Subject: Pocket camera drone for next season

Hello,

We sell toys under our own name and have them made under contract. For next season we want a caged mini camera quadcopter for children of eight and up, to fly indoors or in a dry, still garden. We plan on 200,000 a year.

It has to go in a coat pocket: no more than 110 mm square and 30 mm high, and under 45 g. Beginners will fly it into everything. The blades must not touch a wall, a chair or a flat palm that the craft bumps into, and it must survive falls of 1 m onto a hard floor.

We want about four minutes of flying on a charge and a full charge within 90 minutes. The charging lead we already pack ends in a USB Micro-B plug. The child flies with our 2.4 GHz handset or with a phone, and sees a live 640 x 480 picture on the phone. Both links should hold at 20 m.

A parent must be able to stop the rotors with the power button, even if the electronics have hung. The toy standard EN IEC 62115 applies: a child must not get at the battery without a tool, and whatever fastens its cover must stay with the cover. Parents should be able to renew the battery at home.

The contract factory assembles by hand with ordinary small tools. It wants to test the electronics before they go in, and to swap a bad motor without soldering.

Please send us a design we can take to tooling.

Regards,
Product management

The designer's answer:

**Four rotors in a pocket**

The width decides nearly everything. Four rotors stand on a square, and the electronics need a place that does not block their air. I put boards and battery in a spine down the middle, 21 mm wide. From the centre outward, half the craft is 10.5 mm of spine, 1.5 of gap, the rotor, 2 of gap and about 1 of wall. With 35 mm rotors that makes 50, so the craft is 100 mm square and the axes stand 59 mm apart.

Rotors of 40 mm would lift the same weight with less power, but the same sum gives 110 mm. That is the whole limit, with a cage 21 % larger in area to carry. I stay at 35. A square pod in the centre is the other layout. The boards and the cell are both long and narrow, so a pod would have to stack them higher or reach under the rotors. The spine covers no part of any disc.

**What the lift leaves over**

My mass budget is 34 g. The mouldings are only estimated, so I size the lift for 37 g, or 9.25 g a rotor. I expect about 14 g from a caged 35 mm propeller at 46,000 rpm, for 0.65 mN·m; a thrust stand must confirm that. Lift goes with speed squared, so a hover needs 46,000 × √(9.25/14) = 37,400 rpm and 0.43 mN·m.

A 6 x 15 mm coreless motor runs at 70,000 rpm unloaded and gives 0.6 mN·m continuously and 0.7 at peak. The speed suits direct drive. Gears would pay only with a larger, slower propeller, and there is no room for one. Two motors turn each way, with like hands on each diagonal. The bearings are the motor's own.

The propellers are moulded in PA6, which takes knocks on thin blades. Three flats in the bore, 0.71 mm across, crush onto the 0.8 mm shaft over a little more than 3 mm. The shaft's end stops the hub 0.4 mm clear of the motor's nose.

A hover draws about 3.2 A with the video running. From a 300 mAh cell, using three quarters of the charge, that gives 0.3 × 0.75 / 3.2 = 0.07 h, or 4.2 minutes. Full throttle takes about 6.2 A, and a 25 C cell gives 7.5.

**A soft cage over a stiff frame**

A propeller cannot pass through a grille, so cage and motor carrier must be separate pieces. At 200,000 a year both are injection moulded, and each gets the plastic it needs.

The cage is polypropylene, because it takes the knocks and has to bend. Its wall is 0.9 mm and its top 1 mm. Each grille has nine spokes 0.9 mm wide, which with the hub ring close 12 % of the opening. Thirteen spokes would narrow the gaps at the blade tips from 11 to 7.5 mm, but close 17 %. With so little lift in hand I drew nine, but they let a fingertip in, and that cannot stay; see the end. The power button is a tab of the cage's top, cut free by a slot, so it needs no extra piece.

The lower frame is ABS. It is stiffer than polypropylene, and a press fit holds better in it over time. Each motor is pushed down into a split holder, 0.08 mm tight at its ledge and at three ribs higher up. Four arms tie each holder to a corner, a side post, the spine and the nose or tail. The arm to the spine is 3.5 mm wide and carries the two motor leads in a 1.3 mm groove. The groove is open upward, so a motor drops in with leads and plug attached, and pairs of beads nip the leads.

Four barbs at the side posts snap the cage on with 0.6 mm of hold. Four screws in the spine and four at the corners secure it.

**Stacking the spine**

From the ground up there are 6 mm of clearance, 1.05 of cover, 1.4 for a squeezed foam pad, 6.5 of cell, 0.2 of film and 1.15 of deck. Then come 4.7 mm of posts and leads, the 0.8 board, 4.2 for its parts and 1 of roof: 27 mm. The posts are that tall so that a 5 mm board screw ends 0.5 mm above the deck and never points into the cell.

The flight board runs 62 mm back to the tail, where it carries the Micro-B socket. Motors and video connect by plugs, so the board is tested before it goes in and a motor changes without solder. A separate video board sits behind the camera, so handset control does not depend on the phone link. Its 3.3 V converter steps up as well as down: at full throttle on a low cell the supply sags to about 3 V, the processor's lower limit, and with a plain regulator the picture could drop out. At an assumed 90 % efficiency, 0.3 A at 3.3 V takes 0.30 A from 3.7 V and 0.37 A from 3 V. The whole video board turns about 0.3 A × 3.7 V = 1.1 W into heat, so it stands 2.45 mm off the floor, with three slots below it and four in each side wall. How warm it gets must still be worked out. Each radio has a 31 mm wire, a quarter wave at 2.4 GHz, inside the plastic spine.

The power button also pulls the controller's reset pin. While it is reset, resistors hold all four motor switches off, whatever the program was doing.

The cell lies in a tub-shaped hatch that hooks in at the front and closes with one M2 screw. A clip on the screw's neck keeps it in the hatch. The screw runs in a brass insert, because this joint is reopened.

**Putting it together**

The brass insert goes into the frame from below. Motors and flight board follow from above, and the motors are plugged in. The camera, glued in its ABS panel, follows with the video board. Then come the propellers, the cage and eight screws from below. Film, cell and hatch close the belly.

**Check against the brief**

- Size: met, 100 x 100 x 27 mm.
- Mass under 45 g: not shown, 34 g budgeted and 37 g allowed for in the lift, both without finger guards. These must weigh less than the 8 g that remain. Listed weights cover only 16.3 g; mouldings, boards, screws and leads must be added up from the model.
- Walls and a flat palm: met for a light touch, as the blades run 2 mm inside the wall and about 3 mm under the grille. How far the cage gives in a hard bump is to be tested.
- Chair: missed. Legs and rails that the craft flies against rest on the cage, but a narrow corner or end can enter a side window or the open underside. The guards asked for at the end must keep these out too.
- Falls of 1 m: not shown for the hatch, see the end; the rest to be tested.
- Four minutes: 4.2 calculated without the guards asked for at the end, to be worked out again with them and tested.
- Charge within 90 minutes: about 80 expected at 0.26 A, to be tested.
- Micro-B lead: the socket matches, but its mouth lies about 1 mm behind the tail's face, so how well the packed lead's plug seats is to be tested.
- Live 640 x 480 picture: the camera module gives the size; the live link is to be tested, also at full throttle on a low cell, where the converter makes 3.3 V from about 3 V.
- 20 m on both links: to be tested. The radio must also speak your handset's protocol, which I still need from you.
- Stop by the power button: met by the wiring.
- Battery behind a tool, fastener kept with the cover, renewal at home: met, as the cover needs a screwdriver, the screw's 4 mm clip cannot pass its 2.4 mm hole, and the cell unplugs. The rest of EN IEC 62115: to be tested.
- Hand assembly, tested boards, motors swapped without solder: met. The motor leads run under the flight board, so it is unscrewed and lifted for a swap.
- Ready for tooling: missed, as the guards asked for at the end must be designed and the hatch's strength settled first.

Two weak spots I do not accept:

- A child's fingertip fits through the 11 mm grille gaps and the 10 mm high side windows, and the underside is open. The controller stops all four motors when one stays blocked for 0.1 s, but the safety laboratory must judge this first. That stop comes only after the blade has struck, so before tooling the grilles, windows and underside need guards that keep a child's finger off the blades, and lift, mass and flying time must be worked out again with them. The model does not yet have these guards.
- A load of about 50 N from the cell on the middle of the hatch is estimated to bring its rim to yield. That is twice the load of a 1 m fall only if the 7.7 g cell stops in 3 mm. In the 1.4 mm of its squeezed pad alone it would press with at least 0.0077 × 9.81 × 1 / 0.0014 = 54 N. What the frame gives must be worked out before tooling, or the rim made stronger.

Weak spots I accept:
- Full throttle lifts an estimated 59 g on a full cell and 49 g at 3.7 V, only 1.6 and 1.3 times 37 g, and the guards will take some of that. If they weigh 8 g, 49 / 45 = 1.09 is left, so the lift stays open until they are drawn. This is a craft for still air.
- Full throttle on a full cell takes the motors to their 0.7 mN·m peak and their plugs to their 1.5 A rating. That is above the motors' continuous 0.6 mN·m, so their maker must say how long they bear it, and the controller must limit it to that.
- Changing a propeller means taking the cage off.

design.py (build123d, millimetres) builds the pieces and their assembly, and ends with product, the parts list, where each made piece names the folder of its shop programs. Its other words: bodies: what moves as one, the first standing still; joins: how the copies of a body hold; joints: a tree, each at 0 in the pose drawn; flexible: thin and springy; cables: drawn only; order: each copy with the way it comes from, and how far; show: about six seconds of the product at work; yearly: how many are made in a year; spec: the ratings, loads, sizes and flows of such a product; turn: leaves its place by turning; drives: what moves each axis; tools: tool points with their payload; balances: it walks, flies, swims or balances. Part 1 of 2:

FILE: design.py
"""Caged mini camera quadcopter: four direct-drive rotors in a flat cage, with camera, boards and cell in the spine."""

import functools
import math

from build123d import *


# Whole craft. The nose points to -y, so the craft's own left is +x.
WIDTH = 100
CORNER = 16
HEIGHT = 27
ROTOR = 29.5  # from the centre to each rotor axis, in x and in y
DRAFT, ROUND_DRAFT = 0.5, 0.7  # degrees; the second on holders, towers and posts
WALL = 1.05
PLAY = 0.1  # a side, between mouldings
EDGE = 0.3  # radius of broken edges, and length of lead-ins
LEAN = math.tan(math.radians(DRAFT))
QUARTERS = [(-1, -1), (1, -1), (1, 1), (-1, 1)]  # front right, front left, rear left, rear right
BLADE_ANGLES = [132, 33, 126, 40]

# Cage
DROOP, ARCH = 1, 9  # both wings fall by so many degrees from an arch of this half width
SKIRT_Z = 14.4  # lower edge of the wall at the nose
TOP = 1  # thickness of the spine's top and of the grilles
RIM = 1.3
CAGE_WALL = 0.9
SPINE_WALL = 1
TOP_RAIL, BOTTOM_RAIL = 1.5, 1.1
WINDOW_END, WINDOW_R = 42.3, 1.1
POST_FROM, POST_TO = 9, 17.4  # side posts, along y
SPINE = 10.6  # half width of the spine's top
SIDE = 10.5  # half width over the spine's side walls
INSIDE = 9.3  # half width inside the trays and the bay
RING_D, RING_W = 38.4, 1
HUB_D, HUB_BORE = 8.8, 7
SPOKES, SPOKE_W = 9, 0.9
DIAMOND = 9.5  # half length of the diamond between the rings
OPENING_R = 0.35
CREASE_W, CREASE_DEPTH = 0.3, 0.1  # where the spine's top meets the nose and tail rails
BUTTON_Y, BUTTON_R, BUTTON_SLOT, BUTTON_NECK = 1.5, 3.9, 0.55, 26  # the neck is a half angle
SYMBOL_R, SYMBOL_W, SYMBOL_GAP, SYMBOL_DEPTH = 2.1, 0.5, 42, 0.6
HINGE_T, HINGE_L = 0.75, 2.4  # the button's thinned root
PUSHER_D, PUSHER_GAP = 1.8, 0.35
SEAM_Z = 20  # where the cage's sockets stand on the frame's pillars
SOCKET_D, SOCKET_DEPTH = 3.1, 5
PIN_D, PIN_L = 1.2, 2.5
PIN_X, PIN_YS = 48.2, (-11.2, 15)
PINS = [(sx * PIN_X, y) for sx in (-1, 1) for y in PIN_YS]
BARB_W, BARB_OUT, BARB_H = 3, 0.8, 2  # a barb on each side pillar snaps 0.6 deep into a window of its post
BARB_ROOM = 0.25  # between a barb and its window's sill when the cage is seated
SIDE_VENT_W, SIDE_VENT_Z, SIDE_VENT_YS = 4, 23.5, (-39.5, -32.5, -26.5, -19.5)  # the front rotors draw air over the video board

# Screws: thread-forming 1.4 x 5 in the spine and 1.2 x 4 at the cage's corners; a captive M2 x 6 in a brass insert at the hatch
SCREW_D, SCREW_L, SCREW_HEAD, SCREW_HEAD_H, SCREW_POINT = 1.4, 5, 2.7, 1.15, 1.1
PILOT, CLEAR, BOSS_D = 1.1, 1.7, 3.3
CASE_SCREWS = [(sx * 6.8, sy * 45.2) for sx, sy in QUARTERS]
TOWER_D, TOWER_BORE, TOWER_FLOOR = 5.2, 3.1, 1.3
RIM_SCREW_D, RIM_SCREW_L, RIM_HEAD, RIM_HEAD_H, RIM_POINT = 1.2, 4, 2.3, 1, 0.95
RIM_SCREW_AT, RIM_PILOT, RIM_CLEAR, RIM_BOSS, RIM_BORE = 43.7, 0.95, 1.4, 2.5, 2.6
HATCH_SCREW_D, HATCH_SCREW_L, HATCH_HEAD, HATCH_HEAD_H, HATCH_CLEAR = 2, 6, 4, 1.6, 2.4
NECK_D, NECK_L, CLIP_D, CLIP_T = 1.5, 3, 4, 0.4  # a DIN 6799 clip on the screw's neck keeps it in the hatch
INSERT_D, INSERT_L, INSERT_BOSS, HATCH_SCREW_Y = 3, 4, 5.6, 39.2  # 3 is the insert's hole; its knurl, 3.3 across, melts into the wall

# Motor: coreless 6 x 15
MOTOR_D, MOTOR_L, MOTOR_Z = 6, 15, 17
SHAFT_D, SHAFT_OUT, NOSE_D, NOSE_H, CAP_DEPTH = 0.8, 4.5, 2.2, 0.5, 0.4

# Lower frame
FRAME = 48.9  # half size, inside the cage's wall
FRAME_R = CORNER - WIDTH / 2 + FRAME
PARTING_Z = 15.6  # the mould parts here, and the arms' sides lean in below it
HOLDER_D = 8.5  # a wall that ABS fills
HOLDER_TOP, HOLDER_BOTTOM = 16.6, 1
HOLDER_BORE = 5.92  # at the ledge and over the ribs
GRIP_Z, GRIP_ARC, GRIP_ANGLES = 13.5, 24, (75, 195, 315)  # three ribs in the split sleeve grip the can's upper end
LEDGE_D = 5.2
SLOT_W, SLOT_Z, SLOT_ANGLES = 1.4, 7, (25, 150, 280)  # on the rear left holder; the others are its mirror images
FOOT_W, FOOT_ANGLE = 3.4, 100
ARM_W, END_ARM_TOP, OUTER_ARM_TOP = 1.1, 16.5, 16
END_ARM = [(3.4, 9.8), (4.6, 11), (7, 12.2), (11, 13.5), (17, 14.3), (27.4, 14.6)]  # underside: from the rotor axis, height
CORNER_ARM = [(3.4, 9.6), (4.6, 10.7), (7, 11.8), (11, 13.1), (15, 13.7), (18.5, 13.6)]
SIDE_ARM = [(3.4, 9.6), (4.6, 10.7), (7, 11.8), (11, 13.1), (17, 13.9), (26.7, 13.7)]
GUSSET = 1.5  # radius between a corner arm and its pillar
BLEND = 1.2  # radius between a thin arm's sides and its holder
SPAR_W, SPAR_L, SPAR_RAMP = 3.5, 28.5, 9  # the wide arm has two full walls beside its leads
SPAR = [(3.2, 10.4), (5, 11.6), (9, 13), (15, 14.1), (21, 13.9), (SPAR_L, 11.8)]
CHANNEL_W, CHANNEL_Z = 1.3, 15.2  # the groove along the wide arm's top, and its floor
CHANNEL_FROM, CHANNEL_RISE = 5.4, (21, 25.5)  # the floor starts behind the holder's slot and climbs to the deck
PINCH_W, PINCH_D, PINCH_AT = 1, 1.2, (10, 19)  # two pairs of beads in the groove nip the leads
BRACE_W, BRACE_TOP, BRACE_Y = 1.05, 17.1, 10.4
PILLAR_T, SIDE_PILLAR_W, CORNER_PILLAR_W, PILLAR_Z = 1.4, 6.8, 4.6, 13.5  # a corner pillar has a full wall round its screw's head
WALL_Z = 17.3  # top of the spine's lower walls and the wide arms
DECK_Z, DECK_T = 16.3, 1.15  # so low that a full floor lies between the board's screws and the cell
TRAY_Z = 14.5  # underside of the nose and tail trays
BAY_W, BAY_FROM, BAY_TO, BAY_END, BAY_Z, RAMP = 2 * INSIDE, -23.4, 35.4, 1.2, 11.3, 4  # the bay's walls end at BAY_Z, on the hatch
CATCH_W, CATCH_L, CATCH_Z = 8.4, 2.6, 12.8  # a sill in the bay's front wall, for the hatch's tongue
CELL_RIBS, RIB_W = (-15, 0, 15), 1.2
DECK_RIB_Y, DECK_RIB_H = 4.5, 2.5  # two ribs carry the wide arms' load across the deck
CUTOUT, CUTOUT_Y = (6, 9), 13.5  # lighten the deck
LEAD_WINDOW = (10, 6.5)  # passes the battery socket on its leads
FLOOR_VENT, FLOOR_VENT_PITCH, FLOOR_VENT_Y = (3.2, 13.5), 4.6, -34.2  # three slots under the video board
LEDGE_Z = MOTOR_Z - MOTOR_L
ROOF_Z = DECK_Z - DECK_T
FLOOR_Z = TRAY_Z + WALL

# Hatch: a tub that holds the cell
BELLY_Z, HATCH_T, HATCH_R = 6, WALL, 1.6
TONGUE_T, EAR_W, EAR_T = 1.3, 7, 1.6
STOP_GAP, STOP_Z = 7, 14  # two walls behind the cell, with room for its plug between them
HATCH_FROM, HATCH_TO = BAY_FROM + 2 * PLAY, BAY_TO + BAY_END
HATCH_Z, EAR_Z = BELLY_Z + HATCH_T, BAY_Z - CLIP_T - EAR_T

# Propeller
PROP_D, PROP_Z = 35, 17.9
PROP_HUB_D, PROP_HUB_H, PROP_NECK_D, PROP_NECK_H = 3.5, 5.7, 2, 0.8
PROP_BORE, PROP_GRIP = 0.86, 0.71  # three flats in the bore crush on the shaft
PROP_BORE_L = MOTOR_Z + SHAFT_OUT - PROP_Z  # the shaft's end stops the hub clear of the motor's nose
# Radius, half chord in plan, height, pitch angle and thickness
BLADE_ROWS = [(1, 1.15, 3, 42, 0.9), (3.5, 1.8, 3.05, 36.5, 0.75), (5.5, 2.5, 3.15, 30.5, 0.65), (7.5, 2.95, 3.2, 25.5, 0.6), (10, 3.05, 3.35, 20.5, 0.55), (12, 2.9, 3.5, 17, 0.55),
              (14, 2.5, 3.65, 15, 0.55), (15.5, 2, 3.75, 13.5, 0.55), (16.6, 1.4, 3.8, 13, 0.5), (17.2, 0.85, 3.85, 12.5, 0.45), (PROP_D / 2, 0.3, 3.87, 12.3, 0.35)]
BLADE_EDGE_T = 0.2  # the land along both edges, where the mould parts
BLADE_CAMBER, BLADE_BLANK = 0.5, 3.6  # the middle line sinks so far at this half chord
# From the round leading edge to the tapered trailing one: place across the chord, and share of the thickness; full enough for nylon to fill
AEROFOIL = [(1, 0), (0.9, 0.6), (0.7, 0.95), (0.4, 1), (0, 1), (-0.4, 1), (-0.7, 0.8), (-1, 0)]

# Camera
LENS_Z, LENS_HOLE = 20.2, 6.2
PANEL_W, PANEL_TOP, PANEL_Y, PANEL_SEAM = 8.2, 24.3, -49.95, 0.15
FLANGE_W, FLANGE_TOP, FLANGE_Y, SHELF_L = 15, 25.7, PANEL_Y + WALL, 2
CAMERA, CAMERA_L = 8, 4.3
HOOD_DEPTH, GLASS_D = 1.7, 2
APERTURE, SENSOR, SENSOR_T = 1.4, 5.7, 0.7
RIBBON_T, RIBBON_W, RIBBON_END_W, RIBBON_R = 0.2, 5, 9.5, 0.8  # 18 ways at 0.5 pitch
RIBBON_END_L, RIBBON_IN = 5.5, 3.5  # the flat end and the part of it in the socket; a stiffener makes it 0.3 thick

# Boards
BOARD_W, BOARD_T, BOARD_R = 17.5, 0.8, 1
FLIGHT_FROM, FLIGHT_TO, FLIGHT_Z = -14, 34, 21
FLIGHT_TOP = FLIGHT_Z + BOARD_T
WAIST_W, WAIST_TO, TAIL_TO = 8.4, 41, 48.2  # the rear motors' leads climb beside the waist; the tail carries the charge socket
BOARD_SCREWS = [(6.2, -3.5), (-6.2, 23.5)]
BOARD_PINS = [(-x, y) for x, y in BOARD_SCREWS]
REST_D, BOARD_PIN_HOLE = 2.4, 1.5
SWITCH_Y, SWITCH_BODY, SWITCH_H, SWITCH_KEY, SWITCH_TRAVEL = 4.1, (4.2, 3.2, 1.8), 2.5, 2.2, 0.15
BARO_AT, BARO_PAD = (-5.5, 17.5), 5
FLIGHT_AERIAL = (7.2, 21)
VIDEO_FROM, VIDEO_TO, VIDEO_Z = -38.5, -19, 18
VIDEO_TOP = VIDEO_Z + BOARD_T
VIDEO_PINS = [(-7, -20.8), (7, -20.8)]
VIDEO_RIBS, VIDEO_GRIP = (-36, -23), 0.6  # ribs of the cage hold the board down by so much of its edges
VIDEO_AERIAL, VIDEO_LEAD_Y, VIDEO_LEAD_PITCH = (-7.2, -28), -21, 2
RIBBON_SOCKET, RIBBON_SOCKET_Y, RIBBON_SLOT_Z = (14.5, 4.5, 2), VIDEO_FROM - 1, 0.9  # FPC socket, 0.5 pitch; its slider overhangs the board
CONVERTER, CONVERTER_AT = (2.5, 2.5, 0.8), (5.5, -26.5)  # steps the video supply up or down; on the side away from the aerial
COIL, COIL_AT = (3, 3, 1.5), (5.5, -30)
AERIAL_D, AERIAL_CORE, AERIAL_L, AERIAL_Z, AERIAL_X, WIRE_HOLE = 0.6, 0.4, 31, 25, 8.9, 0.6  # a quarter wave at 2.4 GHz

# Connectors: PicoBlade 1.25 mm, right angle, and BT2.0, on leads, whose housing sizes are estimates
PICO_PITCH, PICO_END, PICO_L, PICO_H, PICO_ROW, PICO_DEPTH = 1.25, 1.5, 5.6, 3.5, 4.5, 3
PICO_PIN, PICO_HOLE, PICO_GRIP, PICO_X = 0.35, 0.5, 1.4, 6
BT_PITCH, BT_BODY, BT_DEPTH, BT_PIN, BT_HOLE, BT_NECK, BT_Y = 2, (6, 3.8, 8), 4.8, 1, 1, 2.4, 30
SHELL, KEY_W, TAIL = 0.45, 0.8, 1.6

# Charge socket: USB Micro-B, in the tail
USB_BODY, USB_MOUTH, USB_DEPTH, USB_Y = (7.5, 5, 2.45), (6.9, 1.85), 3.5, 48.9
USB_TONGUE, USB_WINDOW = (5, 0.6), (8.2, 3.2)
USB_PEG, USB_PEG_AT, USB_LEG, USB_LEG_AT = 0.85, (2.5, 4.85), (1.3, 0.6), (3.5, 2.15)  # holes in the board, and their places from the mouth

# Cell 651640 and its pads
CELL_T, CELL_W, CELL_L, CELL_END, CELL_PLAY = 6.5, 16, 41.5, 4.5, 0.5
FILM, CELL_PAD, BUMPER, PAD_R = (11, 37, 0.2), (11, 28, 2), (15, 6, 2), 1
BUMPER_GAP = 1.5
CELL_Y, CELL_Z = HATCH_FROM + HATCH_T + BUMPER_GAP + CELL_L / 2, ROOF_Z - FILM[2] - CELL_T
MOTOR_WIRE, CELL_WIRE = 0.6, 1
LEAD_CLIMB = 3.8  # where the motor leads climb, from their rotor axis
LEAD_EXIT = 65  # degrees below level at the brush cap
LEAD_TURN, LEAD_RUN = 7.4, (3.7, 8.9)  # on the deck they leave the diagonal, and run on inside the board's posts
LOOP_X, LOOP_Y, LOOP_Z = 7.3, 26, 17.4  # the slack loop of the battery leads

UNDER_Z = HEIGHT - TOP
HINGE_Y = BUTTON_Y - BUTTON_R * math.cos(math.radians(BUTTON_NECK))
PUSHER_Z = FLIGHT_TOP + SWITCH_H + PUSHER_GAP
POST_Y = (POST_FROM + POST_TO) / 2
STOP_Y = CELL_Y + CELL_L / 2
PLUG_Y, PLUG_Z = STOP_Y + BT_NECK + BT_BODY[2], CELL_Z + CELL_T / 2  # the back of the battery socket, mated

UP = (Align.CENTER, Align.CENTER, Align.MIN)
DOWN = (Align.CENTER, Align.CENTER, Align.MAX)


def crown(z, x):
    """Height at x of the wings of the roof line whose arch passes the centre at z."""
    return z - ARCH * math.tan(math.radians(DROOP / 2)) - (abs(x) - ARCH) * math.tan(math.radians(DROOP))


def below_crown(z):
    """All that lies under the roof line through z."""
    with BuildPart() as under:
        with BuildSketch(Plane.XZ):
            with BuildLine():
                arch = ThreePointArc((-ARCH, crown(z, ARCH)), (0, z), (ARCH, crown(z, ARCH)))
                Polyline(arch @ 1, (WIDTH, crown(z, WIDTH)), (WIDTH, -WIDTH), (-WIDTH, -WIDTH), (-WIDTH, crown(z, WIDTH)), arch @ 0)
            make_face()
        extrude(amount=WIDTH, both=True)
    return under.part


def cage_block(inset):
    """The cage's drafted outline as a solid, so far inside its outer face."""
    with BuildPart() as block:
        with BuildSketch(Plane.XY.offset(SKIRT_Z - 1)):
            RectangleRounded(WIDTH - 2 * inset, WIDTH - 2 * inset, CORNER - inset)
        extrude(amount=HEIGHT - SKIRT_Z + 2, taper=DRAFT)
    return block.part


def cage_room(z):
    """The room inside the cage's wall, up to the roof line through z."""
    return cage_block(CAGE_WALL) & below_crown(z)


def at_rotor(angle):
    return Location((ROTOR, ROTOR, 0), angle)


def corner_outline(width):
    """Round about the rear left corner's screw, and running out along the diagonal."""
    with BuildSketch() as outline:
        with Locations(Location((RIM_SCREW_AT, RIM_SCREW_AT), 45)):
            Circle(width / 2)
            Rectangle(RIM_BOSS, width, align=(Align.MIN, Align.CENTER))
    return outline.sketch


def four(shape):
    """The rear left quarter's shape in all four quarters."""
    pair = [shape, shape.mirror(Plane.YZ)]
    return pair + [s.mirror(Plane.XZ) for s in pair]


def grille_openings():
    """The openings in a quarter of the top, between spine, rim, ring, spokes and diamond."""
    rim = WIDTH / 2 - RIM
    with BuildSketch() as sharp:
        Polygon((SPINE, SPOKE_W / 2), (rim, SPOKE_W / 2), (rim, ROTOR), (ROTOR, rim), (SPINE, rim), align=None)
        with Locations(at_rotor(-90)):
            Circle(RING_D / 2 + RING_W, mode=Mode.SUBTRACT)
            Circle(RING_D / 2)
            Circle(HUB_D / 2, mode=Mode.SUBTRACT)
            with PolarLocations(0, SPOKES):
                Rectangle(RING_D / 2 + RING_W / 2, SPOKE_W, align=(Align.MIN, Align.CENTER), mode=Mode.SUBTRACT)
            Circle(HUB_BORE / 2)
        with Locations((ROTOR, 0)):
            Rectangle(SPOKE_W, 2 * DIAMOND, mode=Mode.SUBTRACT)
        slant = math.degrees(math.atan2(DIAMOND, ROTOR - SIDE))
        with Locations(Location((ROTOR, DIAMOND), -slant), Location((ROTOR, DIAMOND), 180 + slant)):
            Rectangle(ROTOR - SIDE + 4, SPOKE_W, align=(Align.MIN, Align.CENTER), mode=Mode.SUBTRACT)
        Rectangle(2 * SPINE, WIDTH, mode=Mode.SUBTRACT)
    with BuildPart() as openings:
        with BuildSketch(Location((0, 0, crown(HEIGHT, 0)), (0, DROOP, 0))):
            for face in sharp.faces():  # in and out again rounds every corner
                add(Face(face.outer_wire().offset_2d(-OPENING_R).offset_2d(OPENING_R)))
        extrude(amount=2 * TOP, both=True)
    return openings.part


def wall_windows(turn):
    """The windows of one wall, drawn outward: turn is 0 for the nose, 90 and 270 for the sides, 180 for the tail."""
    head, sill = HEIGHT - TOP_RAIL, SKIRT_Z + BOTTOM_RAIL
    with BuildPart() as windows:
        with BuildSketch(Plane.XZ.offset(WIDTH / 2 - 4)) as outline:
            if turn % 180:
                with Locations((0, crown((head + sill) / 2, WIDTH / 2))):
                    Rectangle(2 * WINDOW_END, head - sill)
                    with GridLocations(POST_FROM + POST_TO, 0, 2, 1):
                        Rectangle(POST_TO - POST_FROM, HEIGHT, mode=Mode.SUBTRACT)
            else:
                Polygon(*[(x, crown(z, x)) for x, z in ((SPINE + PLAY, sill), (WINDOW_END, sill), (WINDOW_END, head), (SPINE + PLAY, head))], align=None)
                mirror(about=Plane.YZ)
            fillet(outline.vertices(), WINDOW_R)
        extrude(amount=WIDTH / 2, dir=(0, -1, 0))
    return windows.part.rotate(Axis.Z, turn)


def wall_ports(turn):
    """The small openings of a side wall, for the barbs, or of the tail, for the charging plug."""
    with BuildPart() as ports:
        with BuildSketch(Plane.XZ.offset(FRAME - PLAY)):
            if turn % 180:
                with Locations((0, PARTING_Z + BARB_H / 2)), GridLocations(2 * POST_Y, 0, 2, 1):
                    RectangleRounded(BARB_W + 2 * EDGE, BARB_H + 2 * BARB_ROOM, EDGE - PLAY)
            else:
                with Locations((0, FLIGHT_TOP + USB_BODY[2] / 2)):
                    RectangleRounded(*USB_WINDOW, 2 * EDGE)
        extrude(amount=WIDTH / 2, dir=(0, -1, 0))
    return ports.part.rotate(Axis.Z, turn)


def cage_quarter():
    """The rear left quarter: crowned top with its grille, wall with its windows, and the spine's side wall and screw boss."""
    root = UNDER_Z + TOP / 2
    with BuildPart() as quarter:
        add(cage_block(0) & below_crown(HEIGHT))
        add(below_crown(SKIRT_Z), mode=Mode.SUBTRACT)
        add(cage_room(UNDER_Z), mode=Mode.SUBTRACT)
        Box(WIDTH, WIDTH, WIDTH, align=Align.MIN, mode=Mode.INTERSECT)
        add([wall_windows(90), wall_windows(180), grille_openings()], mode=Mode.SUBTRACT)
        top = [f for f in quarter.faces() if f.center().Z > UNDER_Z and f.normal_at().Z > 0.9]
        fillet([e for f in top for e in f.edges() if e.center().Y > PLAY and (e.center().X > SPINE - PLAY or e.center().Y > FRAME)], EDGE)
        with Locations((SPINE + CREASE_W, WIDTH / 2, crown(HEIGHT, SPINE) - CREASE_DEPTH)):
            Box(CREASE_W, 2 * RIM + 1, TOP, align=UP, mode=Mode.SUBTRACT)

        with BuildPart():  # the corner's screw boss
            with BuildSketch(Plane.XY.offset(crown(root, WIDTH / 2))):
                add(corner_outline(RIM_BOSS))
            extrude(amount=SEAM_Z - crown(root, WIDTH / 2), taper=DRAFT)
            add(cage_block(CAGE_WALL / 2), mode=Mode.INTERSECT)
            with Locations((RIM_SCREW_AT, RIM_SCREW_AT, SEAM_Z)):
                Cone(RIM_PILOT / 2, RIM_PILOT / 2 - SOCKET_DEPTH * LEAN, SOCKET_DEPTH, align=UP, mode=Mode.SUBTRACT)
                Cone(RIM_PILOT / 2 + EDGE / 2, RIM_PILOT / 2 - PLAY, EDGE, align=UP, mode=Mode.SUBTRACT)

        with BuildPart():
            with BuildSketch(Plane.XY.offset(root)):
                with Locations((SIDE, 0)):
                    Rectangle(SPINE_WALL, WIDTH - CAGE_WALL, align=(Align.MAX, Align.CENTER))
            extrude(amount=WALL_Z - root, taper=DRAFT)
            split(bisect_by=Plane.XZ, keep=Keep.BOTTOM)
            x, y = CASE_SCREWS[2]
            with BuildSketch(Plane.XY.offset(root)):
                with Locations((x, y)):
                    Circle(BOSS_D / 2)
                    Rectangle(SIDE - SPINE_WALL / 2 - x, SPINE_WALL, align=(Align.MIN, Align.CENTER))
            extrude(amount=FLIGHT_TOP - root, taper=DRAFT)
            with Locations((x, y, FLIGHT_TOP)):
                Cone(PILOT / 2, PILOT / 2 - (UNDER_Z - FLIGHT_TOP) * LEAN, UNDER_Z - FLIGHT_TOP, align=UP, mode=Mode.SUBTRACT)
                Cone(PILOT / 2 + EDGE / 2, PILOT / 2 - PLAY, EDGE, align=UP, mode=Mode.SUBTRACT)
    return quarter.part


def c_slot(radius, width, half_gap):
    """A round slot about the button's centre, open toward the nose."""
    with BuildSketch() as slot:
        with BuildLine():
            arc = CenterArc((0, BUTTON_Y), radius, half_gap - 90, 360 - 2 * half_gap)
        SlotArc(arc, width)
    return slot.sketch


def panel_notch():
    with BuildPart() as notch:
        with BuildSketch(Plane.XY.offset(PANEL_TOP + PANEL_SEAM)):
            with Locations((0, -WIDTH / 2)):
                Rectangle(PANEL_W + 2 * PANEL_SEAM, 4)
        extrude(amount=SKIRT_Z - 2 - PANEL_TOP, taper=-DRAFT)
    return notch.part


@functools.cache
def make_cage():
    with BuildPart() as cage:
        add(four(cage_quarter()))
        with BuildPart():
            with BuildSketch(Plane.XY.offset(HEIGHT)):  # a socket on each side post takes a pin of the frame
                with Locations(*PINS):
                    Circle(SOCKET_D / 2)
            extrude(amount=SEAM_Z - HEIGHT, taper=DRAFT)
            add(below_crown(HEIGHT - EDGE - PLAY), mode=Mode.INTERSECT)
            with Locations((0, BUTTON_Y, UNDER_Z)):  # keeps the wall even under the button's sunk symbol
                Cylinder(BUTTON_R - 3 * EDGE, TOP)
            with BuildSketch(Plane.XY.offset(UNDER_Z + TOP / 2)):  # the button's pusher
                with Locations((0, SWITCH_Y)):
                    Circle(PUSHER_D / 2)
            extrude(amount=PUSHER_Z - UNDER_Z - TOP / 2, taper=2 * DRAFT)
            with BuildSketch(Plane.XY.offset(UNDER_Z + TOP / 2)):  # ribs that hold the video board down
                inner, outer = BOARD_W / 2 - VIDEO_GRIP, SIDE - SPINE_WALL / 2
                with Locations(*[(0, y) for y in VIDEO_RIBS]), GridLocations(inner + outer, 0, 2, 1):
                    Rectangle(outer - inner, SPINE_WALL)
            extrude(amount=VIDEO_TOP - UNDER_Z - TOP / 2, taper=DRAFT)
        with BuildPart(mode=Mode.SUBTRACT):
            with Locations(*[(x, y, SEAM_Z) for x, y in PINS]):
                Cone(PIN_D / 2 + PLAY + SOCKET_DEPTH * LEAN, PIN_D / 2 + PLAY, SOCKET_DEPTH, align=UP)
                Cone(PIN_D / 2 + 2 * PLAY, PIN_D / 2 + PLAY, EDGE, align=UP)
            add([panel_notch(), wall_ports(90), wall_ports(180), wall_ports(270)])
            with BuildSketch(Plane.YZ) as vents:
                with Locations(*[(y, WALL_Z - EDGE) for y in SIDE_VENT_YS]):
                    Trapezoid(SIDE_VENT_W, SIDE_VENT_Z - WALL_Z + EDGE, 87, align=(Align.CENTER, Align.MIN))
                fillet(vents.vertices().group_by(Axis.Y)[-1], WINDOW_R)
            extrude(amount=SPINE, both=True)
            with BuildSketch(Plane.XY.offset(UNDER_Z - 1)):  # the power button is a tab, cut free by a slot
                add(c_slot(BUTTON_R, BUTTON_SLOT, BUTTON_NECK))
            extrude(amount=TOP + 2)
            with BuildSketch(Plane.XY.offset(HEIGHT - SYMBOL_DEPTH)):
                add(c_slot(SYMBOL_R, SYMBOL_W, SYMBOL_GAP))
                with Locations((0, BUTTON_Y - SYMBOL_R / 2 + SYMBOL_W / 2)):
                    SlotCenterToCenter(SYMBOL_R, SYMBOL_W, rotation=90)
            extrude(amount=TOP)
            with Locations((0, HINGE_Y - SYMBOL_W, HEIGHT - HINGE_T)):
                Box(BUTTON_R, HINGE_L, TOP, align=DOWN)
    return cage.part


def bar(width, top, length):
    """A drafted rib along +x with rounded top edges, from which the arms are cut."""
    with BuildPart() as rib:
        with BuildSketch(Plane.YZ) as section:
            low = width / 2 - PARTING_Z * LEAN
            Polygon((-low, 0), (low, 0), (width / 2, PARTING_Z), (width / 2, top), (-width / 2, top), (-width / 2, PARTING_Z), align=None)
            fillet(section.vertices().group_by(Axis.Y)[-1], EDGE)
        extrude(amount=length)
    return rib.part


def blend(width, top):
    """The rounds between both sides of an arm along +x and its holder."""
    y = width / 2 + BLEND - PLAY / 2
    x = math.sqrt((HOLDER_D / 2 + BLEND - PLAY / 2) ** 2 - y**2)
    with BuildPart() as rounds:
        with BuildSketch():
            Polygon((0, 0), (x, -y), (x, y), align=None)
        extrude(amount=top)
        with Locations((x, -y, 0), (x, y, 0)):
            Cone(BLEND + top * math.tan(math.radians(ROUND_DRAFT)), BLEND, top, align=UP, mode=Mode.SUBTRACT)
    return rounds.part


def arm(width, top, belly, ramp=False):
    """An arm from the rotor axis along +x: flat on top, arched underneath. With a ramp it rises from the holder's rim, without one it blends into the holder."""
    (root, _), (length, _) = belly[0], belly[-1]
    with BuildPart() as web:
        with BuildSketch(Plane.XZ):
            with BuildLine():
                Spline(*belly)
                back = [(SPAR_RAMP, top + EDGE), (HOLDER_D / 2, HOLDER_TOP), (root, HOLDER_TOP)] if ramp else [(root, top + 1)]
                Polyline(belly[-1], (length, top + 1), *back, belly[0])
            make_face()
        extrude(amount=HOLDER_D / 2, both=True)
        add(bar(width, top, length) if ramp else bar(width, top, length) + blend(width, top - EDGE - PLAY), mode=Mode.INTERSECT)
    return web.part


def gusset():
    """The curve from a corner arm's top up into its pillar."""
    face = (RIM_SCREW_AT - ROTOR) * math.sqrt(2) - CORNER_PILLAR_W / 2 + 2 * PLAY
    with BuildPart() as curve:
        with BuildSketch(Plane.XZ):
            with Locations((face + EDGE, OUTER_ARM_TOP - EDGE - PLAY)):
                Rectangle(GUSSET + EDGE, GUSSET + EDGE, align=(Align.MAX, Align.MIN))
            with Locations((face - GUSSET, OUTER_ARM_TOP + GUSSET - PLAY)):
                Circle(GUSSET, mode=Mode.SUBTRACT)
        extrude(amount=ARM_W / 2 - PLAY / 2, both=True)
    return curve.part


def slot(width, top, end, radius=0):
    """A slot from the origin along +x that opens downward, with draft."""
    with BuildPart() as cut:
        with BuildSketch(Plane.YZ) as section:
            low = width / 2 + (top + 1) * LEAN
            Polygon((-low, -1), (low, -1), (width / 2, top), (-width / 2, top), align=None)
            if radius:
                fillet(section.vertices().group_by(Axis.Y)[-1], radius)
        extrude(amount=end)
    return cut.part


def lead_groove():
    """From the rotor axis along +x: the groove in the wide arm's top. It is open upward all along, so a motor drops in with its leads and plug."""
    floor, end = CHANNEL_Z - WALL, SPAR_L + 1.5
    with BuildPart() as groove:
        with BuildSketch(Plane.XZ):
            Polygon((0, floor), (CHANNEL_FROM - 2 * EDGE, floor), (CHANNEL_FROM - 2 * EDGE, CHANNEL_Z - 2 * EDGE), (CHANNEL_FROM, CHANNEL_Z), (CHANNEL_RISE[0], CHANNEL_Z),
                    (CHANNEL_RISE[1], DECK_Z), (end, DECK_Z), (end, SEAM_Z), (0, SEAM_Z), align=None)
        extrude(amount=CHANNEL_W, both=True)
        with BuildSketch(Plane.XY.offset(floor)):
            Rectangle(4 * end, CHANNEL_W)
        extrude(amount=SEAM_Z - floor, taper=-DRAFT, mode=Mode.INTERSECT)
        with Locations(*[(s, side * (PINCH_W + PINCH_D) / 2, CHANNEL_Z) for s in PINCH_AT for side in (-1, 1)]):
            Cone(PINCH_D / 2, PINCH_D / 2 - HEIGHT * LEAN, HEIGHT, align=UP, mode=Mode.SUBTRACT)
    return groove.part


def lead_slot():
    """From the rotor axis along +x: the slot up the holder, and the coring under the groove's floor, which ends before the bay's wall."""
    with BuildPart() as way:
        with BuildSketch(Plane.XZ):
            end = CHANNEL_RISE[1]
            Polygon((0, -1), (end + DECK_Z * LEAN, -1), (end, DECK_Z - WALL), (CHANNEL_RISE[0], CHANNEL_Z - WALL), (0, CHANNEL_Z - WALL), align=None)
        extrude(amount=CHANNEL_W, both=True)
        add(slot(CHANNEL_W, DECK_Z, SPAR_L), mode=Mode.INTERSECT)
    return way.part


def motor_bore():
    """The room for a motor, from the ledge up: drafted, with three gripping ribs and a lead-in."""
    with BuildPart() as bore:
        with Locations((0, 0, LEDGE_Z)):
            Cone(HOLDER_BORE / 2, HOLDER_BORE / 2 + (HEIGHT - LEDGE_Z) * LEAN, HEIGHT - LEDGE_Z, rotation=(0, 0, 225), align=UP)
        with BuildPart(mode=Mode.PRIVATE) as grip:
            with BuildSketch(Plane.XZ):
                crest, back, top, foot = HOLDER_BORE / 2, HOLDER_BORE / 2 + EDGE, HOLDER_TOP - WALL, SLOT_Z - 1
                Polygon((back, HOLDER_TOP + 1), (crest + (top - GRIP_Z) * LEAN, top), (crest, GRIP_Z), (crest + (GRIP_Z - foot) * LEAN, foot), (back, foot), align=None)
            revolve(axis=Axis.Z, revolution_arc=GRIP_ARC)
        with Locations(*[Rot(0, 0, angle - GRIP_ARC / 2) for angle in GRIP_ANGLES]):
            add(grip.part, mode=Mode.SUBTRACT)
        with Locations((0, 0, HOLDER_TOP)):
            Cone(MOTOR_D / 2, MOTOR_D / 2 + EDGE, 2 * EDGE, align=DOWN)
    return bore.part


def rim_screw_room():
    """The room for a corner screw's head and a PH000 driver's 1.5 mm blade, open toward the cage's wall."""
    with BuildPart() as room:
        with BuildSketch(Plane.XY.offset(SEAM_Z - WALL)):
            add(corner_outline(RIM_BORE))
        extrude(amount=PILLAR_Z - 1 - SEAM_Z + WALL, taper=-DRAFT)
    return room.part


def frame_quarter():
    """One motor holder with its four arms and two pillars."""
    with BuildPart() as quarter:
        with BuildSketch(Plane.XY.offset(HOLDER_TOP)):
            with Locations((ROTOR, ROTOR)):
                Circle(HOLDER_D / 2)
        extrude(amount=HOLDER_BOTTOM - HOLDER_TOP, taper=ROUND_DRAFT)
        with BuildPart():  # the outer leg runs on as the foot
            with Locations((ROTOR, ROTOR, 0)):
                Cone(HOLDER_D / 2 - EDGE - PLAY, HOLDER_D / 2 - EDGE, HOLDER_BOTTOM, align=UP)
            with BuildSketch(Plane.XY.offset(HOLDER_BOTTOM)):
                with Locations(at_rotor(FOOT_ANGLE)):
                    Rectangle(HOLDER_D, FOOT_W, align=(Align.MIN, Align.CENTER))
            extrude(amount=-HOLDER_BOTTOM, taper=10 * DRAFT, mode=Mode.INTERSECT)
        add(at_rotor(45) * arm(ARM_W, OUTER_ARM_TOP, CORNER_ARM))
        add(at_rotor(45) * gusset())
        add(at_rotor(-45) * arm(ARM_W, OUTER_ARM_TOP, SIDE_ARM))
        add(at_rotor(135) * arm(ARM_W, END_ARM_TOP, END_ARM))
        add(at_rotor(225) * arm(SPAR_W, WALL_Z, SPAR, ramp=True))

        with BuildPart():  # the pillars follow the inside of the cage's wall
            with BuildSketch(Plane.XY.offset(PARTING_Z)):
                RectangleRounded(2 * FRAME, 2 * FRAME, FRAME_R)
            extrude(amount=SEAM_Z - PARTING_Z, taper=DRAFT)
            with BuildSketch(Plane.XY.offset(PARTING_Z)):
                with Locations((FRAME, POST_Y)):
                    Rectangle(2 * PILLAR_T, SIDE_PILLAR_W)
                add(corner_outline(CORNER_PILLAR_W))
            extrude(amount=SEAM_Z - PARTING_Z, taper=DRAFT, mode=Mode.INTERSECT)
            extrude(faces().group_by(Axis.Z)[0], amount=PARTING_Z - PILLAR_Z)
        with BuildSketch(Plane.XZ.offset(-POST_Y)):  # the barb, with a ramp for the cage's wall
            Polygon((FRAME - EDGE, PARTING_Z), (FRAME + BARB_OUT, PARTING_Z), (FRAME + BARB_OUT, PARTING_Z + EDGE), (FRAME - EDGE, PARTING_Z + BARB_H + EDGE), align=None)
        extrude(amount=BARB_W / 2, both=True)
        add(rim_screw_room(), mode=Mode.SUBTRACT)
        with BuildSketch(Plane.XY.offset(SEAM_Z)):
            add(corner_outline(RIM_CLEAR))
        extrude(amount=-WALL, mode=Mode.SUBTRACT)

        add(at_rotor(0) * motor_bore(), mode=Mode.SUBTRACT)
        with Locations((ROTOR, ROTOR, LEDGE_Z)):
            Cone(LEDGE_D / 2 + PLAY, LEDGE_D / 2, LEDGE_Z + 1, align=DOWN, mode=Mode.SUBTRACT)
        for angle in SLOT_ANGLES:
            add(at_rotor(angle) * slot(SLOT_W, SLOT_Z, HOLDER_D, 2 * EDGE), mode=Mode.SUBTRACT)
        with Locations(((SIDE + INSIDE) / 2, FRAME, -1)):  # the arms end in the spine's wall
            Box(WIDTH, WIDTH, WIDTH, align=(Align.MIN, Align.MAX, Align.MIN), mode=Mode.INTERSECT)
    return quarter.part


def x_brace():
    """The left cross of ribs, from the side pillars to the spine."""
    inner = (SIDE + INSIDE) / 2
    run = Vector(PIN_X - inner, 2 * BRACE_Y)
    slant = math.degrees(math.atan2(run.Y, run.X))
    with BuildPart() as brace:
        with BuildSketch(Plane.XY.offset(PARTING_Z)):
            with Locations(*[Location(((PIN_X + inner) / 2, 0), way * slant) for way in (1, -1)]):
                Rectangle(run.length, BRACE_W)
        extrude(amount=BRACE_TOP - PARTING_Z)
        fillet([e for e in brace.edges().group_by(Axis.Z)[-1] if e.length > 2 * BRACE_W], EDGE)
    return brace.part


def bay_room(start, end, top):
    """A room between the bay's side walls that opens downward."""
    with BuildPart() as room:
        with BuildSketch(Plane.XY.offset(top)):
            with Locations((0, (start + end) / 2)):
                Rectangle(BAY_W, end - start)
        extrude(amount=BAY_Z - 1 - top, taper=-DRAFT)
    return room.part


def catch_window():
    """The room over the sill for the hatch's tongue, open through the deck."""
    with BuildPart() as window:
        with BuildSketch(Plane.XY.offset(CATCH_Z)):
            with Locations((0, BAY_FROM + EDGE)):
                Rectangle(CATCH_W, CATCH_L + EDGE, align=(Align.CENTER, Align.MAX))
        extrude(amount=HEIGHT - CATCH_Z, taper=-DRAFT)
    return window.part


def tower_top(y):
    """The rear towers end under the flight board, which their screws clamp against the cage."""
    return FLIGHT_Z if y > 0 else FLIGHT_TOP


def pin(length):
    with BuildPart() as peg:
        Cone(PIN_D / 2, PIN_D / 2 - length * LEAN, length, align=UP)
        fillet(peg.edges().group_by(Axis.Z)[-1], EDGE)
    return peg.part


def frame_spine():
    """The spine's lower half: a tray at each end, and between them the battery bay under the deck."""
    front, rear = BAY_FROM - BAY_END, BAY_TO + BAY_END
    with BuildPart() as spine:
        with BuildSketch(Plane.YZ):
            Polygon((-FRAME, TRAY_Z), (front - RAMP, TRAY_Z), (front, BAY_Z), (rear, BAY_Z), (rear + RAMP, TRAY_Z), (FRAME, TRAY_Z),
                    (FRAME, WALL_Z), (-FRAME, WALL_Z), align=None)
        extrude(amount=WIDTH / 4, both=True)
        add(Location((0, -FRAME, 0), 90) * bar(2 * SIDE, WALL_Z + 1, 2 * FRAME), mode=Mode.INTERSECT)
        with Locations((0, 0, DECK_Z)):
            Box(2 * INSIDE, WIDTH, HEIGHT, align=UP, mode=Mode.SUBTRACT)
        with Locations((0, front, FLOOR_Z)):
            Box(2 * INSIDE, WIDTH, HEIGHT, align=(Align.CENTER, Align.MAX, Align.MIN), mode=Mode.SUBTRACT)
        with Locations((0, rear, FLOOR_Z)):
            Box(2 * INSIDE, WIDTH, HEIGHT, align=(Align.CENTER, Align.MIN, Align.MIN), mode=Mode.SUBTRACT)
        add(bay_room(BAY_FROM, BAY_TO, ROOF_Z), mode=Mode.SUBTRACT)
        add([bay_room(-WIDTH / 2, front - PLAY, TRAY_Z), bay_room(rear + PLAY, WIDTH / 2, TRAY_Z)], mode=Mode.SUBTRACT)
        add(catch_window(), mode=Mode.SUBTRACT)

        # ribs that guide the cell, and ribs across the deck
        with BuildSketch(Plane.XY.offset(ROOF_Z)):
            inner, outer = CELL_W / 2 + CELL_PLAY, SIDE - EDGE
            with Locations(*[(0, y) for y in CELL_RIBS]), GridLocations(inner + outer, 0, 2, 1):
                RectangleRounded(outer - inner, RIB_W, EDGE)
        extrude(amount=BAY_Z - ROOF_Z, taper=DRAFT)
        for y in (-DECK_RIB_Y, DECK_RIB_Y):
            with BuildSketch(Plane.XZ.offset(-y)):
                Polygon((-INSIDE, DECK_Z), (INSIDE, DECK_Z), (INSIDE, WALL_Z), (INSIDE - DECK_RIB_H, DECK_Z + DECK_RIB_H), (DECK_RIB_H - INSIDE, DECK_Z + DECK_RIB_H), (-INSIDE, WALL_Z), align=None)
            extrude(amount=WALL / 2, both=True)

        # cut-outs and the battery leads' window in the deck, and vents in the front tray
        with BuildSketch(Plane.XY.offset(TRAY_Z)):
            with GridLocations(0, 2 * CUTOUT_Y, 1, 2):
                RectangleRounded(*CUTOUT, 2)
            with Locations((0, BT_Y - EDGE)):
                RectangleRounded(*LEAD_WINDOW, 2)
            with Locations((0, FLOOR_VENT_Y)), GridLocations(FLOOR_VENT_PITCH, 0, 3, 1):
                SlotOverall(FLOOR_VENT[1], FLOOR_VENT[0], rotation=90)
        extrude(amount=DECK_Z - TRAY_Z, mode=Mode.SUBTRACT)

        # boss for the hatch's insert
        with BuildSketch(Plane.XY.offset(FLOOR_Z)):
            with Locations((0, HATCH_SCREW_Y)):
                Circle(INSERT_BOSS / 2)
        extrude(amount=BAY_Z - FLOOR_Z, taper=DRAFT)
        with Locations((0, HATCH_SCREW_Y, BAY_Z)):
            Cone(INSERT_D / 2, INSERT_D / 2 - (DECK_Z - BAY_Z) * LEAN, DECK_Z - BAY_Z, align=UP, mode=Mode.SUBTRACT)

        # screw towers, which also hold the camera panel and the flight board's tail
        with BuildSketch(Plane.XY.offset(FLOOR_Z)):
            with Locations(*[(math.copysign(INSIDE - 0.5, x), y) for x, y in CASE_SCREWS]):
                Rectangle(2, TOWER_BORE)
        extrude(amount=WALL_Z - FLOOR_Z, taper=2 * DRAFT)
        for x, y in CASE_SCREWS:
            with BuildSketch(Plane.XY.offset(FLOOR_Z)):
                with Locations((x, y)):
                    Circle(TOWER_D / 2)
            extrude(amount=tower_top(y) - FLOOR_Z, taper=ROUND_DRAFT)
            with BuildSketch(Plane.XY.offset(TRAY_Z)):
                with Locations((x, y)):
                    Circle(TOWER_BORE / 2)
            extrude(amount=tower_top(y) - TOWER_FLOOR - TRAY_Z, taper=ROUND_DRAFT, mode=Mode.SUBTRACT)
            with Locations((x, y, tower_top(y))):
                Cylinder(CLEAR / 2, TOWER_FLOOR, align=DOWN, mode=Mode.SUBTRACT)

        # posts for the flight board
        with BuildSketch(Plane.XY.offset(DECK_Z)):
            with Locations(*BOARD_SCREWS):
                Circle(BOSS_D / 2)
            with Locations(*BOARD_PINS):
                Circle(REST_D / 2)
        extrude(amount=FLIGHT_Z - DECK_Z, taper=ROUND_DRAFT)
        with Locations(*[(x, y, FLIGHT_Z) for x, y in BOARD_SCREWS]):
            Cone(PILOT / 2 - SCREW_L * LEAN, PILOT / 2, FLIGHT_Z - DECK_Z, align=DOWN, mode=Mode.SUBTRACT)
            Cone(PILOT / 2 - PLAY, PILOT / 2 + EDGE / 2, EDGE, align=DOWN, mode=Mode.SUBTRACT)

        # rests that stand the video board clear of the floor
        with BuildSketch(Plane.XY.offset(DECK_Z)):
            with Locations(*VIDEO_PINS):
                Circle(REST_D / 2)
        extrude(amount=VIDEO_Z - DECK_Z, taper=ROUND_DRAFT)
        with BuildSketch(Plane.XY.offset(FLOOR_Z)):
            inner = BOARD_W / 2 - 2 * VIDEO_GRIP
            with Locations((0, VIDEO_RIBS[0])), GridLocations(inner + INSIDE, 0, 2, 1):
                Rectangle(INSIDE - inner, RIB_W)
        extrude(amount=VIDEO_Z - FLOOR_Z)
        with Locations(*[(x, y, FLIGHT_Z) for x, y in BOARD_PINS], *[(x, y, VIDEO_Z) for x, y in VIDEO_PINS]):
            add(pin(BOARD_T + EDGE))
    return spine.part


@functools.cache
def make_frame():
    with BuildPart() as frame:
        add([frame_spine(), *four(frame_quarter())])
        with BuildPart():
            add([x_brace(), x_brace().mirror(Plane.YZ)])
            with Locations(*[(x, y, SEAM_Z) for x, y in PINS]):
                add(pin(PIN_L))
        add(four(at_rotor(225) * lead_groove()), mode=Mode.SUBTRACT)
        add(four(at_rotor(225) * lead_slot()), mode=Mode.SUBTRACT)
    return frame.part


def blade_curve(row, lift, half=None):
    """Points across the blade at one row, from the leading edge back: lift is 1 for its upper face, -1 for its lower, 0 for the middle line."""
    _, chord, z, pitch, thickness = row
    half, slope, stretch = half or chord, math.tan(math.radians(pitch)), 1 / math.cos(math.radians(pitch))
    camber = BLADE_CAMBER * (half / BLADE_BLANK) ** 2
    return [(u * half, z + u * half * slope - u**2 * camber + lift * stretch * (BLADE_EDGE_T + share * (thickness - BLADE_EDGE_T)) / 2) for u, share in AEROFOIL]


@functools.cache
def make_propeller_ccw():
    with BuildPart() as propeller:
        for row in BLADE_ROWS:
            with BuildSketch(Plane.YZ.offset(row[0])):
                with BuildLine():
                    upper, lower = Spline(*blade_curve(row, 1)), Spline(*blade_curve(row, -1))
                    Line(upper @ 0, lower @ 0)
                    Line(upper @ 1, lower @ 1)
                make_face()
        loft()
        add(propeller.part.rotate(Axis.Z, 180))
        with BuildSketch(Plane.XZ) as hub:
            waist = BLADE_ROWS[0][2]
            Polygon((0, 0), (PROP_NECK_D / 2, 0), (PROP_NECK_D / 2, PROP_NECK_H / 2), (PROP_HUB_D / 2 - PLAY / 2, PROP_NECK_H), (PROP_HUB_D / 2, waist),
                    (PROP_HUB_D / 2 - PLAY / 2, PROP_HUB_H), (0, PROP_HUB_H), align=None)
            fillet(hub.vertices().group_by(Axis.Y)[-1].sort_by(Axis.X)[-1], 0.8)
        revolve(axis=Axis.Z)
        with BuildSketch():
            Circle(PROP_BORE / 2)
            RegularPolygon(PROP_GRIP / 2, 3, major_radius=False, mode=Mode.INTERSECT)
        extrude(amount=PROP_BORE_L, mode=Mode.SUBTRACT)
        Cone(PROP_BORE / 2 + 2 * PLAY, PROP_GRIP / 2 - PLAY / 2, EDGE + PLAY, align=UP, mode=Mode.SUBTRACT)
    return propeller.part


def make_propeller_cw():
    with BuildPart() as propeller:
        add(make_propeller_ccw())
        mirror(about=Plane.XZ, mode=Mode.REPLACE)
    return propeller.part


def make_camera_panel():
    """Its origin is on the lens axis, in the plane behind its face."""
    with BuildPart() as panel:
        with BuildSketch(Plane.XZ):
            with Locations((0, (SKIRT_Z + PANEL_TOP) / 2 - LENS_Z)):
                Rectangle(PANEL_W, PANEL_TOP - SKIRT_Z)
        extrude(amount=FLANGE_Y - PANEL_Y)
        with BuildSketch(Plane.XZ):  # flange, between the cage's nose and the screw towers
            with Locations((0, (FLOOR_Z + FLANGE_TOP) / 2 - LENS_Z)):
                RectangleRounded(FLANGE_W, FLANGE_TOP - FLOOR_Z, 1)
        extrude(amount=-WALL)
        with BuildSketch(Plane.XZ):  # a shelf that keeps the camera head level
            with Locations((0, CAMERA / 2 + PLAY)):
                Rectangle(CAMERA - 1, WALL, align=(Align.CENTER, Align.MIN))
        extrude(amount=-SHELF_L)
        Cylinder(LENS_HOLE / 2, 4 * WALL, rotation=(90, 0, 0), mode=Mode.SUBTRACT)
    return panel.part


def hatch_block(inset, bottom):
    """The tub's drafted outline as a solid from its rim down, so far inside its outer face."""
    with BuildPart() as block:
        with BuildSketch(Plane.XY.offset(BAY_Z)):
            with Locations((0, (HATCH_FROM + HATCH_TO) / 2)):
                RectangleRounded(2 * (SIDE - inset), HATCH_TO - HATCH_FROM - 2 * inset, HATCH_R - inset)
        extrude(amount=bottom - BAY_Z, taper=2 * DRAFT)
    return block.part


def make_hatch():
    """Takes the cell, hooks over the sill by its tongue and swings shut; one captive screw locks it."""
    top = CATCH_Z + TONGUE_T
    with BuildPart() as hatch:
        add(hatch_block(0, BELLY_Z))
        fillet(hatch.edges().group_by(Axis.Z)[0], HATCH_T)
        with BuildPart(mode=Mode.SUBTRACT) as room:
            add(hatch_block(HATCH_T, HATCH_Z))
            fillet(room.edges().group_by(Axis.Z)[0], EDGE)
        with Locations((0, HATCH_FROM, BAY_Z)):  # the front wall rises into the bay, as a flat face for the cell's bumper
            Box(2 * (SIDE - HATCH_R), HATCH_T, top - BAY_Z, align=(Align.CENTER, Align.MIN, Align.MIN))
        with BuildSketch(Plane.YZ):  # tongue, with a lead-in
            tip = BAY_FROM - CATCH_L + EDGE
            Polygon((HATCH_FROM, top), (tip, top), (tip, CATCH_Z + EDGE), (tip + 2 * EDGE, CATCH_Z), (HATCH_FROM, CATCH_Z), align=None)
        extrude(amount=CATCH_W / 2 - PLAY, both=True)
        with BuildPart():  # the stops behind the cell also centre the tub between the bay's walls
            with BuildSketch(Plane.XY.offset(HATCH_Z)):
                with Locations((STOP_GAP / 2, STOP_Y)):
                    Rectangle(SIDE - HATCH_T / 2 - STOP_GAP / 2, RIB_W, align=(Align.MIN, Align.MIN))
            extrude(amount=STOP_Z - HATCH_Z, taper=DRAFT)
            with BuildSketch(Plane.XZ):
                edge = INSIDE - PLAY
                Polygon((edge, BAY_Z), (SIDE, BAY_Z), (SIDE, STOP_Z), (edge - 2 * EDGE, STOP_Z), (edge, STOP_Z - 1), align=None)
            extrude(amount=WIDTH / 2, both=True, mode=Mode.SUBTRACT)
            mirror(about=Plane.YZ)
        root = HATCH_TO - HATCH_T / 2
        with BuildSketch(Plane.XY.offset(EAR_Z)):  # the screw's ear, on two gussets
            with Locations((0, HATCH_SCREW_Y)):
                Circle(EAR_W / 2)
                Rectangle(EAR_W, HATCH_SCREW_Y - root, align=(Align.CENTER, Align.MAX))
            split(bisect_by=Plane.XZ.offset(-root), keep=Keep.BOTTOM)
            with Locations((0, HATCH_SCREW_Y)):
                Circle(HATCH_CLEAR / 2, mode=Mode.SUBTRACT)
        extrude(amount=EAR_T)
        for side in (-1, 1):
            with BuildSketch(Plane.YZ.offset(side * (EAR_W - HATCH_T) / 2)):
                Polygon((root, EAR_Z), (root, BELLY_Z + EDGE), (HATCH_SCREW_Y, EAR_Z), align=None)
            extrude(amount=HATCH_T / 2, both=True)
    return hatch.part


def pad(width, length, thickness):
    with BuildPart() as piece:
        with BuildSketch():
            RectangleRounded(width, length, PAD_R)
        extrude(amount=thickness)
    return piece.part


def make_insulator():
    return pad(*FILM)


def make_cell_pad():
    return pad(*CELL_PAD)


def make_cell_bumper():
    return pad(*BUMPER)


def make_barometer_pad():
    return pad(BARO_PAD, BARO_PAD, BARO_PAD)


def ways(count, pitch):
    return [(k - (count - 1) / 2) * pitch for k in range(count)]


# Sockets on the flight board: the middle of the mouth, the turn that points it outward, the number of ways
MOTOR_SOCKETS = [(sx * PICO_X, FLIGHT_TO if sy > 0 else FLIGHT_FROM, 180 * (sy > 0), 2) for sx, sy in QUARTERS]
VIDEO_SOCKET = (0, FLIGHT_FROM, 0, 3)

# The boards' outlines: the corners of the left half, from front to back
FLIGHT_OUTLINE = [(BOARD_W / 2, FLIGHT_FROM), (BOARD_W / 2, FLIGHT_TO), (WAIST_W / 2, FLIGHT_TO), (WAIST_W / 2, WAIST_TO), (BOARD_W / 2, WAIST_TO), (BOARD_W / 2, TAIL_TO)]
VIDEO_OUTLINE = [(BOARD_W / 2, VIDEO_FROM), (BOARD_W / 2, VIDEO_TO)]
TAIL_SCREWS = CASE_SCREWS[2:]


def both_halves(half):
    return half + [(-x, y) for x, y in half[::-1]]


def bare_board(half):
    with BuildPart() as board:
        with BuildSketch() as outline:
            Polygon(*both_halves(half), align=None)
            fillet(outline.vertices(), BOARD_R)
        extrude(amount=BOARD_T)
    return board.part


def make_flight_board():
    with BuildPart() as board:
        add(bare_board(FLIGHT_OUTLINE))
        pico = [(x + u, y + (-PICO_ROW if turn else PICO_ROW)) for x, y, turn, count in (*MOTOR_SOCKETS, VIDEO_SOCKET) for u in ways(count, PICO_PITCH)]
        pegs = [(u, USB_Y - USB_PEG_AT[1]) for u in ways(2, 2 * USB_PEG_AT[0])]
        for d, places in ((CLEAR, BOARD_SCREWS + TAIL_SCREWS), (BOARD_PIN_HOLE, BOARD_PINS), (PICO_HOLE, pico), (BT_HOLE, [(u, BT_Y) for u in ways(2, BT_PITCH)]),
                          (WIRE_HOLE, [FLIGHT_AERIAL]), (USB_PEG, pegs)):
            with Locations(*places):
                Hole(d / 2)
        with BuildSketch():
            with Locations((0, USB_Y - USB_LEG_AT[1])), GridLocations(2 * USB_LEG_AT[0], 0, 2, 1):
                SlotOverall(*USB_LEG, rotation=90)
        extrude(amount=BOARD_T, mode=Mode.SUBTRACT)
    return board.part


def make_video_board():
    with BuildPart() as board:
        add(bare_board(VIDEO_OUTLINE))
        with Locations(VIDEO_AERIAL, *[(u, VIDEO_LEAD_Y) for u in ways(3, VIDEO_LEAD_PITCH)]):
            Hole(WIRE_HOLE / 2)
        with Locations(*VIDEO_PINS):
            Hole(BOARD_PIN_HOLE / 2)
    return board.part


# Bought parts


def make_motor_can():
    with BuildPart() as can:
        Cylinder(MOTOR_D / 2, MOTOR_L, align=DOWN)
        fillet(can.edges().group_by(Axis.Z)[-1], 0.4)
        Cylinder(NOSE_D / 2, NOSE_H, align=UP)
        with Locations((0, 0, -MOTOR_L)):
            Cylinder(MOTOR_D / 2 - 0.5, CAP_DEPTH, align=UP, mode=Mode.SUBTRACT)  # the brush cap lies inside the rolled rim
        with PolarLocations(MOTOR_D * 0.3, 3, 60):
            Hole(0.35, 0.6)  # vents
        with Locations((0, 0, NOSE_H)):
            Hole(SHAFT_D / 2 + 0.03, MOTOR_L - 1.5)
    return can.part


def make_motor_shaft():
    with BuildPart() as shaft:
        with Locations((0, 0, SHAFT_OUT)):
            Cylinder(SHAFT_D / 2, SHAFT_OUT + MOTOR_L - 3, align=DOWN)
        chamfer(shaft.edges().group_by(Axis.Z)[-1], 0.1)
    return shaft.part


def pico_width(count):
    return (count - 1) * PICO_PITCH + 2 * PICO_END


def make_pico_socket(count):
    """PicoBlade 53048: the mouth is at y = 0 and faces -y; a slot in the roof keys the plug."""
    front = (Align.CENTER, Align.MIN, Align.MIN)
    with BuildPart() as socket:
        Box(pico_width(count), PICO_L, PICO_H, align=front)
        with Locations((0, 0, SHELL)):
            Box(pico_width(count) - 2 * SHELL, PICO_DEPTH, PICO_H - 2 * SHELL, align=front, mode=Mode.SUBTRACT)
            Box(KEY_W, PICO_DEPTH, PICO_H, align=front, mode=Mode.SUBTRACT)
        with Locations(*[(u, 0, 0) for u in ways(count, PICO_PITCH)]):
            with Locations((0, PICO_ROW, 0)):
                Cylinder(PICO_PIN / 2, TAIL, align=DOWN)
            with Locations(Location((0, PICO_DEPTH, PICO_H / 2), (90, 0, 0))):
                Cylinder(PICO_PIN / 2, PICO_DEPTH - 0.6, align=UP)
    return socket.part


def make_pico_plug(count):
    """PicoBlade 51021, with its socket's origin; its sprung contacts lie on the pins."""
    front = (Align.CENTER, Align.MIN, Align.CENTER)
    with BuildPart() as plug:
        with Locations((0, -PICO_GRIP, PICO_H / 2)):
            Box(pico_width(count) - 2 * SHELL - PLAY, PICO_GRIP + PICO_DEPTH, PICO_H - 2 * SHELL - PLAY, align=front)
            chamfer(plug.faces().sort_by(Axis.Y)[-1].edges(), 0.2)
            Box(pico_width(count), PICO_GRIP - 2 * PLAY, PICO_H - SHELL, align=front)
            Box(KEY_W - PLAY, PICO_GRIP + PICO_DEPTH - EDGE, PICO_H / 2 - PLAY, align=(Align.CENTER, Align.MIN, Align.MIN))
        with Locations(*[Location((u, PICO_DEPTH, PICO_H / 2), (90, 0, 0)) for u in ways(count, PICO_PITCH)]):
            Cylinder(PICO_PIN / 2, PICO_DEPTH, align=UP, mode=Mode.SUBTRACT)
    return plug.part


def make_battery_socket():
    """BT2.0, hanging from its leads at z = 0; a slot in one side keys the plug, and ribs on both flanks give the fingers a hold."""
    with BuildPart() as socket:
        Box(*BT_BODY, align=DOWN)
        with Locations(*[(0, 0, z - BT_BODY[2] / 2) for z in ways(3, BT_BODY[2] / 3)]):
            Box(BT_BODY[0] + 2 * EDGE, BT_BODY[1], KEY_W)
        with Locations((0, 0, -BT_BODY[2])):
            Box(BT_BODY[0] - 2 * SHELL, BT_BODY[1] - 2 * SHELL, BT_DEPTH, align=UP, mode=Mode.SUBTRACT)
            Box(2 * KEY_W, BT_BODY[1], BT_DEPTH, align=(Align.CENTER, Align.MIN, Align.MIN), mode=Mode.SUBTRACT)
        with Locations(*[(u, 0, 0) for u in ways(2, BT_PITCH)]):
            Cylinder(BT_PIN / 2, BT_BODY[2] - 1, align=DOWN)
    return socket.part


def make_battery_plug():
    """BT2.0, with its socket's origin; it stands rigidly on the cell's end."""
    with BuildPart() as plug:
        with Locations((0, 0, -BT_BODY[2] - BT_NECK)):
            Box(BT_BODY[0] - 2 * SHELL - PLAY, BT_BODY[1] - 2 * SHELL - PLAY, BT_NECK + BT_DEPTH, align=UP)
            chamfer(plug.faces().sort_by(Axis.Z)[-1].edges(), EDGE)
            Box(BT_BODY[0], BT_BODY[1], BT_NECK / 2, align=UP)
            Box(2 * KEY_W - PLAY, BT_BODY[1] / 2, BT_NECK + BT_DEPTH - EDGE, align=(Align.CENTER, Align.MIN, Align.MIN))
        with Locations(*[(u, 0, BT_DEPTH - BT_BODY[2]) for u in ways(2, BT_PITCH)]):
            Cylinder(BT_PIN / 2, BT_DEPTH, align=DOWN, mode=Mode.SUBTRACT)
    return plug.part


def make_charge_socket():
    """USB Micro-B: its mouth is at y = 0 and faces +y; four legs stand in the board."""
    width, length, height = USB_BODY
    with BuildPart() as socket:
        with BuildSketch(Plane.XZ) as shell:
            Rectangle(width, height, align=(Align.CENTER, Align.MIN))
            chamfer(shell.vertices().group_by(Axis.Y)[0], 2 * EDGE)
        extrude(amount=length)
        with BuildSketch(Plane.XZ) as mouth:
            with Locations((0, height / 2)):
                Rectangle(*USB_MOUTH)
                chamfer(mouth.vertices().group_by(Axis.Y)[0], 2 * EDGE)
                with Locations((0, EDGE)):
                    Rectangle(*USB_TONGUE, mode=Mode.SUBTRACT)
        extrude(amount=USB_DEPTH, mode=Mode.SUBTRACT)
        for side in (-1, 1):
            with Locations((side * USB_PEG_AT[0], -USB_PEG_AT[1], EDGE)):
                Cylinder(USB_PEG / 2 - PLAY, BOARD_T + EDGE, align=DOWN)
            with Locations((side * USB_LEG_AT[0], -USB_LEG_AT[1], 2 * EDGE)):
                Box(EDGE, USB_LEG[0] - 4 * PLAY, BOARD_T + 2 * EDGE, align=DOWN)
    return socket.part


def make_ribbon_socket():
    """Its mouth is at y = 0 and faces -y."""
    with BuildPart() as socket:
        Box(*RIBBON_SOCKET, align=(Align.CENTER, Align.MIN, Align.MIN))
        with Locations((0, 0, RIBBON_SLOT_Z)):
            Box(RIBBON_END_W, RIBBON_IN, RIBBON_T, align=(Align.CENTER, Align.MIN, Align.CENTER), mode=Mode.SUBTRACT)
    return socket.part


def make_converter():
    with BuildPart() as chip:
        Box(*CONVERTER, align=UP)
    return chip.part


def make_converter_coil():
    with BuildPart() as coil:
        Box(*COIL, align=UP)
        fillet(coil.edges().filter_by(Axis.Z), EDGE)
    return coil.part


def make_switch_body():
    with BuildPart() as body:
        Box(*SWITCH_BODY, align=UP)
        with Locations((0, 0, SWITCH_BODY[2])):
            Hole((SWITCH_KEY + PLAY) / 2, 1 + SWITCH_TRAVEL)
    return body.part


def make_switch_key():
    with BuildPart() as key:
        with Locations((0, 0, SWITCH_H)):
            Cylinder(SWITCH_KEY / 2, SWITCH_H - SWITCH_BODY[2] + 1, align=DOWN)
        chamfer(key.edges().group_by(Axis.Z)[-1], 0.2)
    return key.part
